**Hand-over note: snap pliers for sewing kits**

I visited a maker of home sewing kits. They want hand pliers that set metal prong-ring snaps on baby clothes and other light fabric. The pliers go in every kit, 200,000 a year.

**What they must work with**
- Nominal 9.5 mm snaps: a prong ring on one side of the fabric, a stud or socket on the other.
- The finished snap is 2 mm thick between its two backs. The stud's head is under 4 mm across and 2.5 mm high.
- Fabric up to 0.5 mm thick in all.

**What the user needs**
- Both snap halves stay in the tool whichever way up it is held, and the finished snap comes free as the tool opens.
- At least 300 N on the snap from a 200 N squeeze at the middle of the grips.
- Halves in line within 0.3 mm and parallel within 2° at the end of the stroke.
- At least 15 mm between the centres of the two holding places when open, so that fabric slips in easily.
- Open handles no more than 130 mm apart at their widest.
- The tool opens by itself. The hand should feel 3 N from the start of the stroke, and never more than 15 N, before the snap resists.

**What it must survive**
- A hard squeeze of 250 N on the grips without lasting bend.
- Being squeezed empty; people will try it.
- 5,000 snaps.
- Indoor use with damp hands. No rust marks on white cotton.

**Packing**
- It must stay shut in the kit and be freed with one hand.
- Shut, it fits a 160 x 80 x 18 mm pocket.
- No more than 140 g.

Processes and suppliers are open.

---

### What the hand and the snap ask for

A 145 mm tool leaves slack in the 160 mm pocket. I put the pivot 44 mm behind the jaw's nose, and the grips run from 24 to 101 mm behind the pivot, so their middle is at 63 mm.

- **Working case:** 200 N at 63 mm, with the die 34 mm from the pivot, gives 200 × 63 / 34 = 371 N.
- **Hard squeeze:** I take 250 N at 85 mm; further out, much of the hand is off the handle. The die sees 250 × 85 / 34 = 625 N and the pivot 625 + 250 = 875 N.

The die's distance is bounded on both sides. At 45 mm the working force is 200 × 63 / 45 = 280 N, too little. At 25 mm, a 34° swing opens the centres by only 2 × 25 × sin 17° = 14.6 mm. At 34 mm they open 19.9 mm.

### Choosing the layout

| Question | Option | Result |
|---|---|---|
| Lever layout | Pivot at one end, dies between pivot and hand | Good leverage, but fabric can enter only from the side. Rejected. |
| | Crossed levers | Jaws open to the front. Chosen. |
| Lever body | Flat 5 mm plates | 145 × 12 × 5 mm of steel is 68 g, so 137 g a pair before dies and grips, and the edge has no room for a die. Rejected. |
| | Pressed channels | Light, and the web gives the die a seat. Chosen. |
| Jaw motion | Parallel linkage | Extra links and pivots. Rejected. |
| | Simple arc, parallel at 2 mm | A snap 0.5 mm thicker tilts the faces only 0.5 / 34 rad = 0.8°. Chosen. |
| Keeping it shut | Loop over the handle tips | The tips stay about 60 mm apart when shut, so the loop is large. Rejected. |
| | Small strut latch near the pivot | Chosen. |

### Two channels through one another

Each lever is a 1.5 mm steel channel with its web on the same side throughout. At the jaw the web carries the die; at the handle it faces the palm. Where the levers cross, the web is cut away and only the cheeks remain.

The inner lever is 10 mm wide. The outer one is 10 + 2 × (0.1 + 1.5) = 13.2 mm over its cheeks, with 0.1 mm of play a side. Its jaw starts at 10 mm and widens gently from beside the die. Jaws and handles thus share one mid-plane.

The jaw is shallow just behind the die's flat land. There, 625 N × 7.7 mm = 4.8 Nm on a section modulus of about 24 mm³ gives 200 MPa, against a yield of 355 MPa. The roots of the window and latch notch are worse: I estimate 350 to 355 MPa locally, still to be tested.

A tongue of the outer web, bent down between the cheeks, meets the inner lever's rims and stops the opening.

### Holding a snap, then letting steel take the squeeze

Each die stands 8 mm above its land, and the lands are 18 mm apart when the jaws are parallel. That leaves the snap its 2 mm. The stud die has a recess 4.5 mm across and 3 mm deep for the stud's head; the ring die has a 0.2 mm dish. A socket must bear on the flat round the recess; its sizes aren't given, so the kit maker has to supply them before release.

A soft ring round each die grips the snap's rim. Its lip is moulded at 9.15 mm, and stretching its 10.5 mm bore over the 11 mm knurled nose widens the lip to an estimated 9.25 to 9.36 mm. That still grips a 9.5 mm rim and lets the 9.2 mm steel face pass inside.

The rings stand 1 mm above the steel and have 1.2 mm of room beneath their lips. Squeezed empty, they sink for 3° more until the steel faces meet.

### Opening by itself

A torsion spring sits round the pivot between the inner cheeks, with one leg under each handle's web. The 7 mm space takes 3.26 turns of 1.5 mm wire, 6.55 mm wide. At an estimated 6.4 Nmm per degree and 30° of preload, it gives 192 Nmm open and 64 × 6.4 = 410 Nmm at the snap.

At the middle of the grips that is 30 × 6.4 / 63 = 3.05 N rising to 64 × 6.4 / 63 = 6.5 N. A preload of 25° would lower the wire's peak stress from about 1,420 to 1,320 MPa, but the start would be too light, at 25 × 6.4 / 63 = 2.5 N. I take the higher stress; the 5,000 snaps must show that the wire lasts.

### A latch in the plane of the cheek

The latch turns on the inner lever's flank, so its 1.2 mm plate lies level with the outer cheek. Swung in, its tip enters a notch in that cheek and stands as a strut, with the tool 5° open and the rings 2 × 34 × sin 2.5° = 3 mm apart. Squeezing again frees the tip by about 0.7 mm. A wave washer under the rivet's head supplies drag, so the latch stays where the thumb leaves it.

### Making 200,000 a year

This volume pays for dedicated tools for every piece but the bought washer.

| Piece | Material | Process and what it asks |
|---|---|---|
| Levers | S355MC, 1.5 mm, chrome plated | Blanked and pressed; one thickness, round corners, pivot holes pierced after forming |
| Grips | Soft PVC | Moulded over the handles; 0.5° draft, handle seated on the core |
| Dies | C10C steel, nickel plated | Cold headed; round steps, soft shank for riveting |
| Holder rings | TPE, 70 Shore A | Injection moulded; stepped bore, lead-ins |
| Pivot rivet, latch rivet, knob | C10C steel, nickel plated | Cold headed; modest heads, tails spread at assembly |
| Spring | EN 10270-1 DH wire, zinc coated | Coiled; straight legs |
| Latch | S355, 1.2 mm, nickel plated | Progressive die; holes clear of the edges |
| Wave washer | Stainless spring steel | Bought, 4.2 × 7 × 0.12 mm, two waves |

Dipping would also coat the handles. Moulding sets the skin's thickness and front edge directly.

### The order that the window dictates

1. Mould the grips on the plated levers.
2. Rivet the ring die to the outer lever. Brush clear lacquer on its tail, and on each later tail as soon as it is spread.
3. Fix the knob in the latch, then rivet latch and washer to the inner lever, with a punch through the hole in its far flank.
4. Pass the inner jaw between the outer cheeks. They are 10.2 mm apart and a die is 12.5 mm across, so the stud die is riveted on only after this.
5. Insert the spring, align everything on a pilot pin, press in the pivot rivet and spin its tail.
6. Press on the holder rings, oil the pivot and latch the tool.

### Verdict against the brief

| Target | Verdict |
|---|---|
| Snap held any way up, freed on opening | To be tested; estimated grip 1 to 2 N, against 64 × 6.4 / 34 = 12 N of opening force at the dies |
| 300 N on the snap | Met by calculation: 371 N less 12 N for the spring and about 20 N for fabric pressing on the rings leaves 339 N |
| In line within 0.3 mm | To be tested; play allows an estimated 0.25 mm |
| Parallel within 2° | Not shown yet: 0° at 2 mm and 0.8° at 2.5 mm, plus about 0.6° of roll from 0.1 mm of pin play over 10 mm, leave 0.6° for the jaws' flex and the pressed lands' error; the lands need a tolerance to suit |
| 15 mm opening | Met: 19.9 mm between centres, and 15.9 mm at the rings' inner edges |
| Handles within 130 mm | Met: about 117 mm |
| 3 N at the start | Not shown: 3.05 N, to be measured, as the spring's rate is an estimate and 2% less would miss. If it is light, the preload must grow, and the wire's stress with it |
| At most 15 N | Met: 6.5 N at the middle of the grips |
| 250 N without lasting bend | To be tested; notch and window roots have almost no margin. A larger radius than the notch's 0.5 mm and more metal at the window's roots must be drawn and calculated first |
| Squeezed empty | To be tested; the unhardened faces meet at a 3° tilt, on their outer edges. The pressure there at 625 N is still to be worked out; if C10C can't bear it, the faces must be case-hardened and the shanks kept soft |
| 5,000 snaps | To be tested, once the spring's fatigue between 192 and 410 Nmm has been calculated |
| No rust marks | To be tested; damp hands will rust bare steel, so the spring is of zinc-coated wire and the washer of stainless steel. Riveting may crack the plating on the tails, so they get clear lacquer after it |
| Stays shut, one-hand release | To be tested |
| 160 × 80 × 18 mm pocket | Met: about 145 × 69 × 16.1 mm |
| 140 g | Met by estimate: 125 g, to be weighed |

design.py (build123d, millimetres) builds the pieces and their assembly, and ends with product, the parts list, where each made piece names the folder of its shop programs. Its other words: bodies: what moves as one, the first standing still; joins: how the copies of a body hold; joints: a tree, each at 0 in the pose drawn; after: joints that move first; holds_by: the pair that keeps a setting, or hand, or load; flexible: thin and springy; stops: copies that meet at the end of a range; springs: their two ends; order: each copy with the way it comes from, and how far; show: about six seconds of the product at work; stands: false if it is held, hung or bolted down; yearly: how many are made in a year; spec: the ratings, loads, sizes and flows of such a product.

FILE: design.py
"""Pliers that set 9.5 mm prong-ring snap fasteners."""
from functools import cache
from math import cos, radians, sin, tan

from build123d import *


# A lever turns about Y; its X is the axis of the closed tool, and its Z points to its web.
PIVOT_HEIGHT = 105
LEAN = 44.5  # the outer lever's X below the horizontal
SWING = 34  # from the opening stop until the holder rings meet and the dies are parallel
OVERRUN = 3  # squeezed empty, the soft rings give way until the dies' steel faces meet

# Levers: pressed channels. Lines are lists of corners (x, z, radius).
SHEET = 1.5
WIDTH = 10  # of the inner lever and of both jaws
PLAY = 0.1  # between the cheeks, a side; it keeps the dies in line within 0.25
SPREAD = WIDTH + 2 * (PLAY + SHEET)  # over the outer lever's cheeks and handle
CORNER = 2.5 * SHEET  # outside radius from web to flank
NOSE, TAIL = -44, 106  # ends of the channel before its rim is trimmed
FRONT, BACK, BELOW, ABOVE = NOSE - 5, TAIL + 5, -20, 36  # where the lines run out
JAW = -9  # the face that carries the die
CROWN = JAW + 0.9  # pressed down from here to JAW, the jaw's crown is a flat land over 7 wide
LAND = [(FRONT, JAW, 0), (-26.3, JAW, 4), (-22.2, -4, 0), (FRONT, -4, 0)]
WEB = [(FRONT, -11.5, 0), (-38, CROWN, 10), (-25.3, CROWN, 5), (-19.4, -3, 3), (-17, 5, 10), (-4, 15.6, 20),
       (13.8, 15.6, 15), (35.5, 23.5, 90), (85, 26, 100), (BACK, 30.2, 0)]
RIM = [(FRONT, -12.5, 0), (-40, -14.6, 20), (-2.6, -14.9, 50), (21.4, 6.5, 35), (42, 13.8, 90),
       (86, 17.3, 60), (97, 20.2, 9), (103, ABOVE, 0)]
JOGGLE = [(-35, WIDTH, 20), (-21, SPREAD, 20)]  # the outer jaw widens gently: x, width, radius
WINDOW_LEDGE, WINDOW_CORNER = 2.5, 2  # the window is punched through the web, so far inside the flanks
OUTER_WINDOW, INNER_WINDOW = (-18.5, 2), (-18.5, 9.7)  # its ends in x
CHEEK = [(-22, -2.9, 0), (-16.2, -2.9, 9), (-7, 7.4, 22), (3, 12, 20)]  # beside it the cheeks are trimmed to this line
OUTER_CHEEK = CHEEK + [(9.5, 13.3, 15), (16, 17.2, 0)]
INNER_CHEEK = CHEEK + [(8.8, 13.1, 5), (11.3, 18, 0)]
NOTCH = [(0.4, -11, 0), (0.9, -7.5, 0.5), (9, -5.2, 0), (9, -11, 0)]  # for the latch's tip
# Opening stop: a tongue of the outer web, bent down between the cheeks, butts on the inner lever's rims
TONGUE_ROOT, TONGUE_SLOPE, TONGUE_W, TONGUE_L = (14.5, 15.9), 25, 9.2, 14
RELIEF_X, RELIEF_Y, RELIEF_L, RELIEF_D = 9.5, 4, 2.2, 1.8  # a round-ended slot ends the cut at each side of it
STOP_GAP = 0.08  # for the plating and the trimmed rim's burr

# Grips: a vinyl skin over the outside, rim and inner flanks of each handle
COAT = 1.1
GRIP_START = 24.3
HANDLE_SLOPE = 10
FLANK_TOP, FLANK_FOOT = 18, 5  # heights at the grip's start where the skin is thinnest, outside and inside
GROOVE_CORNER = 1.5
DRAFT = 0.5  # moulded over the handle instead of dipped
SEAT_END = 90  # up to here the groove's floor is bare: the handle sits on the mould's core

# Latch: u runs from its rivet to its tip
LATCH_SHEET = 1.2
LATCH = [(-3.8, -3.2, 3.2), (4.8, -4.8, 2), (15.4, -1.5, 0.6), (15.4, 2.6, 2.5), (-3.8, 3.8, 3.6)]
LATCH_AT, LATCH_ANGLE = (16.9, 9.4), 122  # on the inner lever
LATCH_RANGE = (-56, 60)  # from the grip's edge to the floor of the notch
LATCHED = 5  # the tool opens so far before the notch bears on the latch's tip
KNOB_U = 12
WASHER_BORE, WASHER_D, WASHER_SHEET, WASHER_WAVES = 4.2, 7, 0.12, 2  # under the rivet's head, for drag
WASHER_FREE, WASHER_GAP = 0.8, 0.5  # squeezed so far, it presses with about 5 N

# Rivets. Heads are (across, high), shanks lists of (diameter, length).
HEAD_EDGE = 0.4
HOLE_PLAY, RUNNING_PLAY = 0.1, 0.1  # round a shank that is set in its hole, and one that is turned on
PIVOT_HEAD = (10, 1.7)
PIVOT_D, PIVOT_TAIL_D = 5, 4
PIVOT_NECK_D, PIVOT_TIGHT = 5.3, 0.05  # the knurled neck is pressed into the near cheek
PIVOT_SHANK = [(PIVOT_NECK_D, SHEET), (PIVOT_D, SPREAD - 2 * SHEET), (PIVOT_TAIL_D, SHEET)]  # its shoulder keeps the cheeks free
PIVOT_UPSET = (6, 1.2)
LATCH_RIVET_HEAD = (7, 1.6)
LATCH_RIVET_D, LATCH_RIVET_TAIL_D = 4, 2.6
LATCH_RIVET_SHANK = [(LATCH_RIVET_D, WASHER_GAP + LATCH_SHEET), (LATCH_RIVET_TAIL_D, SHEET)]  # its shoulder sets the washer's gap
LATCH_RIVET_UPSET = (3.9, 0.9)
ACCESS_D = 4.5  # the riveting punch reaches that tail through the far flank
KNOB_HEAD = (3.3, 1.4)
KNOB_D = 1.5
KNOB_SHANK = [(KNOB_D, LATCH_SHEET)]
KNOB_SINK_D = 2.5  # its tail is spread flush under the latch

# Dies and holder rings: their seats take the 9.5 mm prong-ring snap
SNAP_D = 9.5
DIE_X = -34
DIE_D, DIE_SHOULDER, DIE_EDGE = 12.5, 4, 0.3
DIE_NOSE_D, DIE_STEP = 11, 6.8  # knurled, for the holder ring
DIE_FACE_D, DIE_FACE = SNAP_D - 0.3, 8  # the face passes inside the ring's lip, so the steel takes the squeeze
DIE_SHANK_D, DIE_UPSET = 4.5, (6, 1.4)
DISH_DEPTH, DISH_RIM = 0.2, 0.8  # for the prong ring's back
RECESS_D, RECESS_DEPTH = 4.5, 3  # clears the stud's head
RING_D, RING_FRONT_D = 14.2, 13.6
RING_H = -JAW - DIE_SHOULDER
RING_BORE = DIE_NOSE_D - 0.5  # stretched over the nose
LIP_D, LIP_H, LEAD_IN = SNAP_D - 0.35, 1, 0.3  # as moulded; widened by the nose, it still grips the snap's rim, and has room to sink to the die's step
RING_SEAT = [(DIE_FACE_D / 2 - 0.4, DIE_FACE, 0), (DIE_FACE_D / 2 - 0.4 - DISH_RIM, DIE_FACE - DISH_DEPTH, 2), (0, DIE_FACE - DISH_DEPTH, 0)]
STUD_SEAT = [(RECESS_D / 2, DIE_FACE, DIE_EDGE), (RECESS_D / 2, DIE_FACE - RECESS_DEPTH, 0.5), (0, DIE_FACE - RECESS_DEPTH, 0)]

# Torsion spring round the pivot, with a leg under each handle's web
WIRE, COIL_D, COIL_PITCH, COIL_TURNS = 1.5, 12, 1.55, 3
LEG, LEG_SLOPES = 25.5, (27.5, 26.2)  # the slopes to the outer and the inner lever's X
LEG_SPREAD = SWING + sum(LEG_SLOPES)
PRELOAD = 30  # free, the legs stand so many degrees wider
COIL_WRAP = 360 * COIL_TURNS + 180 - LEG_SPREAD
COIL_H = COIL_PITCH * COIL_WRAP / 360


def outline(corners, plane=Plane.XZ, grow=0):
    """A face through corners (u, v, radius), made larger all round by grow."""
    with BuildSketch(plane) as face:
        with BuildLine():
            FilletPolyline([c[:2] for c in corners], radius=[c[2] for c in corners], close=True)
        make_face()
        if grow:
            offset(amount=grow)
    return face.sketch


def under_web(grow):
    """All that lies under the web's face."""
    return outline(WEB + [(BACK, BELOW, 0), (FRONT, BELOW, 0)], grow=grow)


def over_rim(grow=0):
    """All that lies over a lever's rim."""
    return outline(RIM + [(FRONT, ABOVE, 0)], grow=grow)


def shoulders(body, floor):
    """The edges above floor where a body's top meets its flanks."""
    edges = body.edges() - body.edges().filter_by(Axis.Y) - body.edges().filter_by(Axis.Z, tolerance=1)
    return edges.filter_by_position(Axis.Z, floor, ABOVE)


def width(outer):
    return SPREAD if outer else WIDTH


@cache
def channel(outer, inset=0):
    """The body inside a lever's skin; with inset = SHEET, the room in the channel."""
    side = [(NOSE, WIDTH, WIDTH / 2), *(JOGGLE if outer else []), (TAIL, width(outer), 0)]
    plan = [(x, -w / 2, r) for x, w, r in side] + [(x, w / 2, r) for x, w, r in side[::-1]]
    with BuildPart() as body:
        extrude(under_web(-inset), SPREAD, both=True)
        extrude(outline(plan, Plane.XY, -inset), ABOVE, both=True, mode=Mode.INTERSECT)
        fillet(shoulders(body, JAW - 2 * SHEET), CORNER - inset)
        extrude(outline(LAND, grow=inset), SPREAD, both=True, mode=Mode.SUBTRACT)
    return body.part


def window(outer):
    """The window's corners, seen from above."""
    (front, back), half = OUTER_WINDOW if outer else INNER_WINDOW, width(outer) / 2 - WINDOW_LEDGE
    return [(x, y, WINDOW_CORNER) for x, y in ((front, -half), (back, -half), (back, half), (front, half))]


def over_cheek(outer):
    """The corners of what is trimmed off a cheek, seen from the side."""
    cheek = OUTER_CHEEK if outer else INNER_CHEEK
    return cheek + [(cheek[-1][0], ABOVE, 0), (cheek[0][0], ABOVE, 0)]


def lever(outer, flank_holes):
    """Jaw, cheeks and handle in one channel. flank_holes: (diameter, side in Y, (x, z))."""
    with BuildPart() as part:
        add(channel(outer))
        add(channel(outer, SHEET), mode=Mode.SUBTRACT)
        extrude(over_rim(), SPREAD, both=True, mode=Mode.INTERSECT)
        extrude(outline(window(outer), Plane.XY), ABOVE, both=True, mode=Mode.SUBTRACT)
        extrude(outline(over_cheek(outer)), SPREAD, both=True, mode=Mode.SUBTRACT)
        with Locations((DIE_X, 0, JAW)):
            Hole((DIE_SHANK_D + HOLE_PLAY) / 2)
        for diameter, side, at in flank_holes:
            with BuildSketch(Plane.XZ), Locations(at):
                Circle(diameter / 2)
            extrude(amount=SPREAD, dir=(0, side, 0), mode=Mode.SUBTRACT)
    return part.part


OUTER_HOLES = [(PIVOT_NECK_D - PIVOT_TIGHT, -1, (0, 0)), (PIVOT_TAIL_D + HOLE_PLAY, 1, (0, 0))]
INNER_HOLES = [*((PIVOT_D + RUNNING_PLAY, side, (0, 0)) for side in (-1, 1)),
               (LATCH_RIVET_TAIL_D + HOLE_PLAY, 1, LATCH_AT), (ACCESS_D, -1, LATCH_AT)]
OPENED = Rot(0, SWING, 0) * Rot(180, 0, 0)  # the inner lever's place in the outer one
TONGUE = Plane((TONGUE_ROOT[0], 0, TONGUE_ROOT[1]), (0, 1, 0), Vector(-1, 0, 0).rotate(Axis.Y, -TONGUE_SLOPE))
TONGUE_SQUARE = Face.make_rect(TONGUE_W, TONGUE_W, TONGUE)


def tongue():
    """A strip of the outer web; its end has the slope of the open inner lever's rim."""
    root = (channel(True) - channel(True, SHEET)) & TONGUE_SQUARE
    with BuildPart() as part:
        extrude(root, TONGUE_L, dir=TONGUE.z_dir)
        extrude(OPENED * over_rim(STOP_GAP), SPREAD, both=True, mode=Mode.SUBTRACT)
    return part.part


def make_outer_lever():
    with BuildPart() as part:
        add(lever(True, OUTER_HOLES))
        extrude(outline(NOTCH), SPREAD, both=True, mode=Mode.SUBTRACT)
        extrude(TONGUE_SQUARE, TONGUE_L, mode=Mode.SUBTRACT)
        add(tongue())
        with BuildSketch(), Locations((RELIEF_X, -RELIEF_Y), (RELIEF_X, RELIEF_Y)):
            SlotCenterToCenter(RELIEF_L, RELIEF_D)
        extrude(amount=ABOVE, mode=Mode.SUBTRACT)
    return part.part


def make_inner_lever():
    """It lies turned over in the tool, so the latch sits on its +Y flank."""
    return lever(False, INNER_HOLES)


def grown_handle(outer, grow, level, top, end=TAIL):
    """A handle's body with its flanks grown by grow and its web by top; the flanks have draft about the height level."""
    foot, head = (width(outer) / 2 + grow + (level - z) * tan(radians(DRAFT)) for z in (0, ABOVE))
    section = outline([(-foot, 0, 0), (foot, 0, 0), (head, ABOVE, 0), (-head, ABOVE, 0)], Plane.YZ.offset(GRIP_START))
    with BuildPart() as body:
        extrude(section, end - GRIP_START, dir=Vector(1, 0, 0).rotate(Axis.Y, -HANDLE_SLOPE))
        extrude(under_web(top), SPREAD, both=True, mode=Mode.INTERSECT)
    return body.part


@cache
def coated_handle(outer):
    """Grip and handle as one body, with the groove between two rounded lips."""
    rim, inside = over_rim(COAT), -SHEET - COAT
    skin, groove = grown_handle(outer, COAT, FLANK_TOP, COAT), grown_handle(outer, inside, FLANK_FOOT, inside)
    with BuildPart() as part:
        add(skin.fillet(CORNER + COAT, shoulders(skin, FLANK_TOP - CORNER)))
        add(groove.fillet(GROOVE_CORNER, shoulders(groove, FLANK_TOP - CORNER)), mode=Mode.SUBTRACT)
        extrude(rim, SPREAD, both=True, mode=Mode.INTERSECT)
        lips = part.edges().filter_by(lambda e: rim.wire().distance_to((e @ 0.5).project_to_plane(Plane.XZ)) < 1e-3)
        fillet(lips - lips.filter_by(Axis.Y), COAT)
        add(grown_handle(outer, inside, FLANK_FOOT, -SHEET, SEAT_END) & channel(outer, SHEET), mode=Mode.SUBTRACT)
    return part.part


def grip(outer):
    with BuildPart() as part:
        add(coated_handle(outer))
        add(lever(outer, []), mode=Mode.SUBTRACT)
    return part.part


def make_grip():
    return grip(False)


def make_wide_grip():
    return grip(True)


def make_latch():
    with BuildPart() as part:
        extrude(outline(LATCH, Plane.XY), LATCH_SHEET)
        Hole((LATCH_RIVET_D + RUNNING_PLAY) / 2)
        with Locations(Plane(origin=(KNOB_U, 0, 0), z_dir=(0, 0, -1))):
            CounterSinkHole((KNOB_D + HOLE_PLAY) / 2, KNOB_SINK_D / 2, counter_sink_angle=90)
    return part.part


def make_wave_washer():
    """Drawn at its free height, so that its crests stand in the latch and in the rivet's head."""
    rise = (WASHER_FREE - WASHER_SHEET) / 2
    turns = [radians(angle) for angle in range(0, 360, 15)]
    rims = [Edge.make_spline([(d / 2 * cos(a), d / 2 * sin(a), rise * (1 - cos(WASHER_WAVES * a))) for a in turns], periodic=True)
            for d in (WASHER_BORE, WASHER_D)]
    with BuildPart() as part:
        extrude(Face.make_surface_from_curves(*rims), WASHER_SHEET, dir=(0, 0, 1))
    return part.part


def rivet_profile(head, shank):
    """Half section of a rivet: a domed head on z = 0, and the shank's steps below it."""
    radius, height = head[0] / 2, head[1]
    rise = height - HEAD_EDGE
    points, z = [(radius, HEAD_EDGE), (radius, 0)], 0
    for diameter, length in shank:
        points += [(diameter / 2, z), (diameter / 2, z - length)]
        z -= length
    with BuildSketch(Plane.XZ) as section:
        with BuildLine():
            Polyline(*points, (0, z), (0, height))
            RadiusArc((0, height), points[0], (radius**2 + rise**2) / (2 * rise))
        make_face()
    return section.sketch


def set_rivet(head, shank, upset):
    with BuildPart() as part:
        revolve(rivet_profile(head, shank + [upset]))
        fillet(part.edges().filter_by(GeomType.CIRCLE).sort_by(Axis.Z)[0], upset[1] - HEAD_EDGE)
    return part.part


def make_pivot_rivet():
    return set_rivet(PIVOT_HEAD, PIVOT_SHANK, PIVOT_UPSET)


def make_latch_rivet():
    return set_rivet(LATCH_RIVET_HEAD, LATCH_RIVET_SHANK, LATCH_RIVET_UPSET)


def make_knob():
    with BuildPart() as part:
        revolve(rivet_profile(KNOB_HEAD, KNOB_SHANK))
        with Locations((0, 0, -LATCH_SHEET)):
            Cone(KNOB_SINK_D / 2, KNOB_D / 2, (KNOB_SINK_D - KNOB_D) / 2, align=(Align.CENTER, Align.CENTER, Align.MIN))
    return part.part


def die_profile(seat, shank):
    """Half section of a die with its base on z = 0; seat: its working face from the rim to the axis."""
    body, nose, face, pin = DIE_D / 2, DIE_NOSE_D / 2, DIE_FACE_D / 2, DIE_SHANK_D / 2
    return outline([(0, -shank, 0), (pin, -shank, 0), (pin, 0, 0), (body, 0, DIE_EDGE), (body, DIE_SHOULDER, DIE_EDGE),
                    (nose, DIE_SHOULDER, 0), (nose, DIE_STEP, 0.5), (face, DIE_STEP, 0.2), (face, DIE_FACE, 0.2), *seat])


def riveted_die(seat):
    """The die with its shank spread behind the jaw's land."""
    with BuildPart() as part:
        with BuildSketch(Plane.XY.offset(-SHEET)):
            Circle(DIE_UPSET[0] / 2)
        extrude(amount=-DIE_UPSET[1])
        fillet(part.edges().sort_by(Axis.Z)[0], DIE_UPSET[1] / 2)
        revolve(die_profile(seat, SHEET))
    return part.part


def make_ring_die():
    return riveted_die(RING_SEAT)


def make_stud_die():
    return riveted_die(STUD_SEAT)


def make_holder_ring():
    bore, lip, step = RING_BORE / 2, LIP_D / 2, RING_H - LIP_H
    with BuildPart() as part:
        revolve(outline([(bore + LEAD_IN, 0, 0), (RING_D / 2, 0, 0), (RING_FRONT_D / 2, RING_H, DIE_EDGE),
                         (lip + LEAD_IN, RING_H, 0), (lip, RING_H - LEAD_IN, 0), (lip, step, 0),
                         (bore, step, DIE_EDGE), (bore, LEAD_IN, 0)]))
    return part.part


@cache
def spring_path():
    """The coil stands on z = 0 about Z, and a leg leaves each end, to either side of +X."""
    coil = Rot(0, 0, 90 + LEG_SPREAD / 2) * Helix(COIL_PITCH, COIL_H, COIL_D / 2)
    tips = [Vector(LEG, 0, 0).rotate(Axis.Z, side * LEG_SPREAD / 2) for side in (1, -1)]
    return coil, [Edge.make_line(coil @ end, coil @ end + tip) for end, tip in enumerate(tips)]


def make_spring():
    coil, legs = spring_path()
    with BuildPart() as part:
        with BuildSketch(Plane(coil @ 0, z_dir=legs[0] % 0)):
            Circle(WIRE / 2)
        sweep(path=coil, is_frenet=True)
        extrude(part.faces().filter_by(GeomType.PLANE), LEG)
    return part.part


def way(place, *direction):
    """A direction of a placed piece, in the tool's frame."""
    return (place * Pos(*direction)).position - place.position


# Places in the open tool
PIVOT = Pos(0, 0, PIVOT_HEIGHT)
OUTER = PIVOT * Rot(0, LEAN, 0)
INNER = OUTER * OPENED
DIE = Pos(DIE_X, 0, JAW)
RING = DIE * Pos(0, 0, DIE_SHOULDER)
ON_FLANK = INNER * Pos(LATCH_AT[0], WIDTH / 2, LATCH_AT[1]) * Rot(0, -LATCH_ANGLE, 0) * Rot(-90, 0, 0)
COIL_SHIFT = (COIL_D - WIRE - PIVOT_D) / 2  # its legs draw the coil against the rivet
SPRING = OUTER * Rot(0, LEG_SPREAD / 2 - LEG_SLOPES[0], 0) * Pos(COIL_SHIFT, COIL_H / 2, 0) * Rot(90, 0, 0)
LEG_TIPS = [(SPRING * Pos(leg @ 1)).position for leg in spring_path()[1]]

if __name__ == "__main__":
    ring = make_holder_ring()
    assembly = Compound(children=[
        OUTER * make_outer_lever(),  # Outer lever-1
        INNER * make_inner_lever(),  # Inner lever-1
        OUTER * make_wide_grip(),  # Wide grip-1
        INNER * make_grip(),  # Grip-1
        OUTER * DIE * make_ring_die(),  # Ring die-1
        INNER * DIE * make_stud_die(),  # Stud die-1
        OUTER * RING * ring,  # Holder ring-1
        INNER * RING * ring,  # Holder ring-2
        PIVOT * Pos(0, -SPREAD / 2, 0) * Rot(90, 0, 0) * make_pivot_rivet(),  # Pivot rivet-1
        SPRING * make_spring(),  # Spring-1
        ON_FLANK * make_latch(),  # Latch-1
        ON_FLANK * Pos(0, 0, LATCH_SHEET - (WASHER_FREE - WASHER_GAP) / 2) * make_wave_washer(),  # Wave washer-1
        ON_FLANK * Pos(0, 0, LATCH_SHEET + WASHER_GAP) * make_latch_rivet(),  # Latch rivet-1
        ON_FLANK * Pos(KNOB_U, 0, LATCH_SHEET) * make_knob(),  # Knob-1
    ])

PRESSED = {"material": "structural steel S355", "finish": "chrome"}  # the cold-forming grade S355MC
VINYL = {"material": "PVC", "finish": "#a81414 plastic"}  # soft, plasticised PVC
HEADED = {"material": "cold-heading steel C10C", "finish": "nickel", "set": True}
product = {
    "name": "Snap fastener pliers",
    "yearly": 200000,
    "pieces": {
        "Outer lever": {"folder": "outer_lever", **PRESSED},
        "Inner lever": {"folder": "inner_lever", **PRESSED},
        "Grip": {"folder": "grip", **VINYL},
        "Wide grip": {"folder": "wide_grip", **VINYL},
        "Ring die": {"folder": "ring_die", **HEADED},
        "Stud die": {"folder": "stud_die", **HEADED},
        "Holder ring": {"folder": "holder_ring", "material": "TPE", "finish": "white plastic"},  # 70 Shore A
        "Pivot rivet": {"folder": "pivot_rivet", **HEADED},
        "Spring": {"folder": "spring", "material": "zinc-coated spring steel", "finish": "steel", "flexible": True},  # EN 10270-1 DH wire
        "Latch": {"folder": "latch", **PRESSED, "finish": "nickel"},
        "Wave washer": {"bought": f"wave spring washer {WASHER_BORE} x {WASHER_D} x {WASHER_SHEET}, {WASHER_WAVES} waves, {WASHER_FREE} high",
                        "material": "stainless spring steel", "finish": "steel", "flexible": True},
        "Latch rivet": {"folder": "latch_rivet", **HEADED},
        "Knob": {"folder": "knob", **HEADED},
    },
    "bodies": {
        "outer": ["Outer lever-1", "Wide grip-1", "Ring die-1", "Holder ring-1", "Pivot rivet-1", "Spring-1"],  # the spring lies loose on the rivet and bears on both levers
        "inner": ["Inner lever-1", "Grip-1", "Stud die-1", "Holder ring-2", "Latch rivet-1", "Wave washer-1"],
        "latch": ["Latch-1", "Knob-1"],
    },
    "joins": [
        ["Wide grip-1", "Outer lever-1", "overmould"], ["Grip-1", "Inner lever-1", "overmould"],
        ["Ring die-1", "Outer lever-1", "stake"], ["Stud die-1", "Inner lever-1", "stake"],
        ["Holder ring-1", "Ring die-1", "press"], ["Holder ring-2", "Stud die-1", "press"],
        ["Pivot rivet-1", "Outer lever-1", "stake"], ["Latch rivet-1", "Inner lever-1", "stake"],
        ["Knob-1", "Latch-1", "stake"],
    ],

    "joints": [
        {"name": "squeeze", "type": "hinge", "on": "outer", "moves": "inner", "at": PIVOT.position, "axis": [0, -1, 0],
         "range": [0, SWING + OVERRUN]},
        {"name": "latch", "type": "hinge", "on": "inner", "moves": "latch", "at": ON_FLANK.position, "axis": [0, 1, 0],
         "range": LATCH_RANGE, "after": {"squeeze": SWING}, "holds_by": ["Wave washer-1", "Latch-1"]},
    ],

    "stops": [  # swung in, the latch also stops the opening, at SWING - LATCHED
        {"joint": "squeeze", "at": 0, "between": ["Inner lever-1", "Outer lever-1"]},
        {"joint": "squeeze", "at": SWING + OVERRUN, "between": ["Stud die-1", "Ring die-1"]},
        {"joint": "latch", "at": LATCH_RANGE[0], "between": ["Latch-1", "Grip-1"]},
        {"joint": "latch", "at": LATCH_RANGE[1], "between": ["Latch-1", "Outer lever-1"]},
    ],
    "springs": [{"copy": "Spring-1", "from": ["outer", LEG_TIPS[0]], "to": ["inner", LEG_TIPS[1]]}],
    "order": [
        {"put": ["Outer lever-1"]},
        {"put": ["Wide grip-1"], "from": way(OUTER, 1, 0, 0), "travel": 80},  # each grip is moulded in place on its handle
        {"put": ["Ring die-1"], "from": way(OUTER, 0, 0, 1), "travel": 8},
        {"group": "latch", "steps": [{"put": ["Latch-1"]}, {"put": ["Knob-1"], "from": [0, -1, 0], "travel": 5}]},
        {"group": "inner", "steps": [
            {"put": ["Inner lever-1"]},
            {"put": ["Grip-1"], "from": way(INNER, 1, 0, 0), "travel": 80},
            {"put": ["@latch"], "from": [0, -1, 0], "travel": 10},
            {"put": ["Wave washer-1"], "from": [0, -1, 0], "travel": 10},
            {"put": ["Latch rivet-1"], "from": [0, -1, 0], "travel": 10},
        ]},
        {"put": ["@inner"], "from": way(INNER, 1, 0, 0.5), "travel": 70},
        {"put": ["Stud die-1"], "from": way(INNER, 0, 0, 1), "travel": 8},  # riveted while the levers still slide apart
        {"put": ["Spring-1"], "from": way(SPRING, 1, 0, 0), "travel": 30},
        {"put": ["Pivot rivet-1"], "from": [0, -1, 0], "travel": 20},
        {"put": ["Holder ring-1"], "from": way(OUTER, 0, 0, 1), "travel": 6},
        {"put": ["Holder ring-2"], "from": way(INNER, 0, 0, 1), "travel": 6},
    ],
    "show": [
        {"move": {"squeeze": SWING}, "seconds": 1},
        {"move": {"squeeze": 0}, "seconds": 0.8},
        {"move": {"squeeze": SWING}, "seconds": 0.8},
        {"move": {"latch": LATCH_RANGE[1]}, "seconds": 0.7},
        {"move": {"squeeze": SWING - LATCHED}, "seconds": 0.7},
        {"move": {"squeeze": SWING}, "seconds": 0.7},
        {"move": {"latch": 0}, "seconds": 0.6},
        {"move": {"squeeze": 0}, "seconds": 0.8},
    ],
    "stands": False,
    "spec": {"size": [None, 15, None], "grams": 125, "loads": [{"joint": "squeeze", "newtons": 250}]},
}
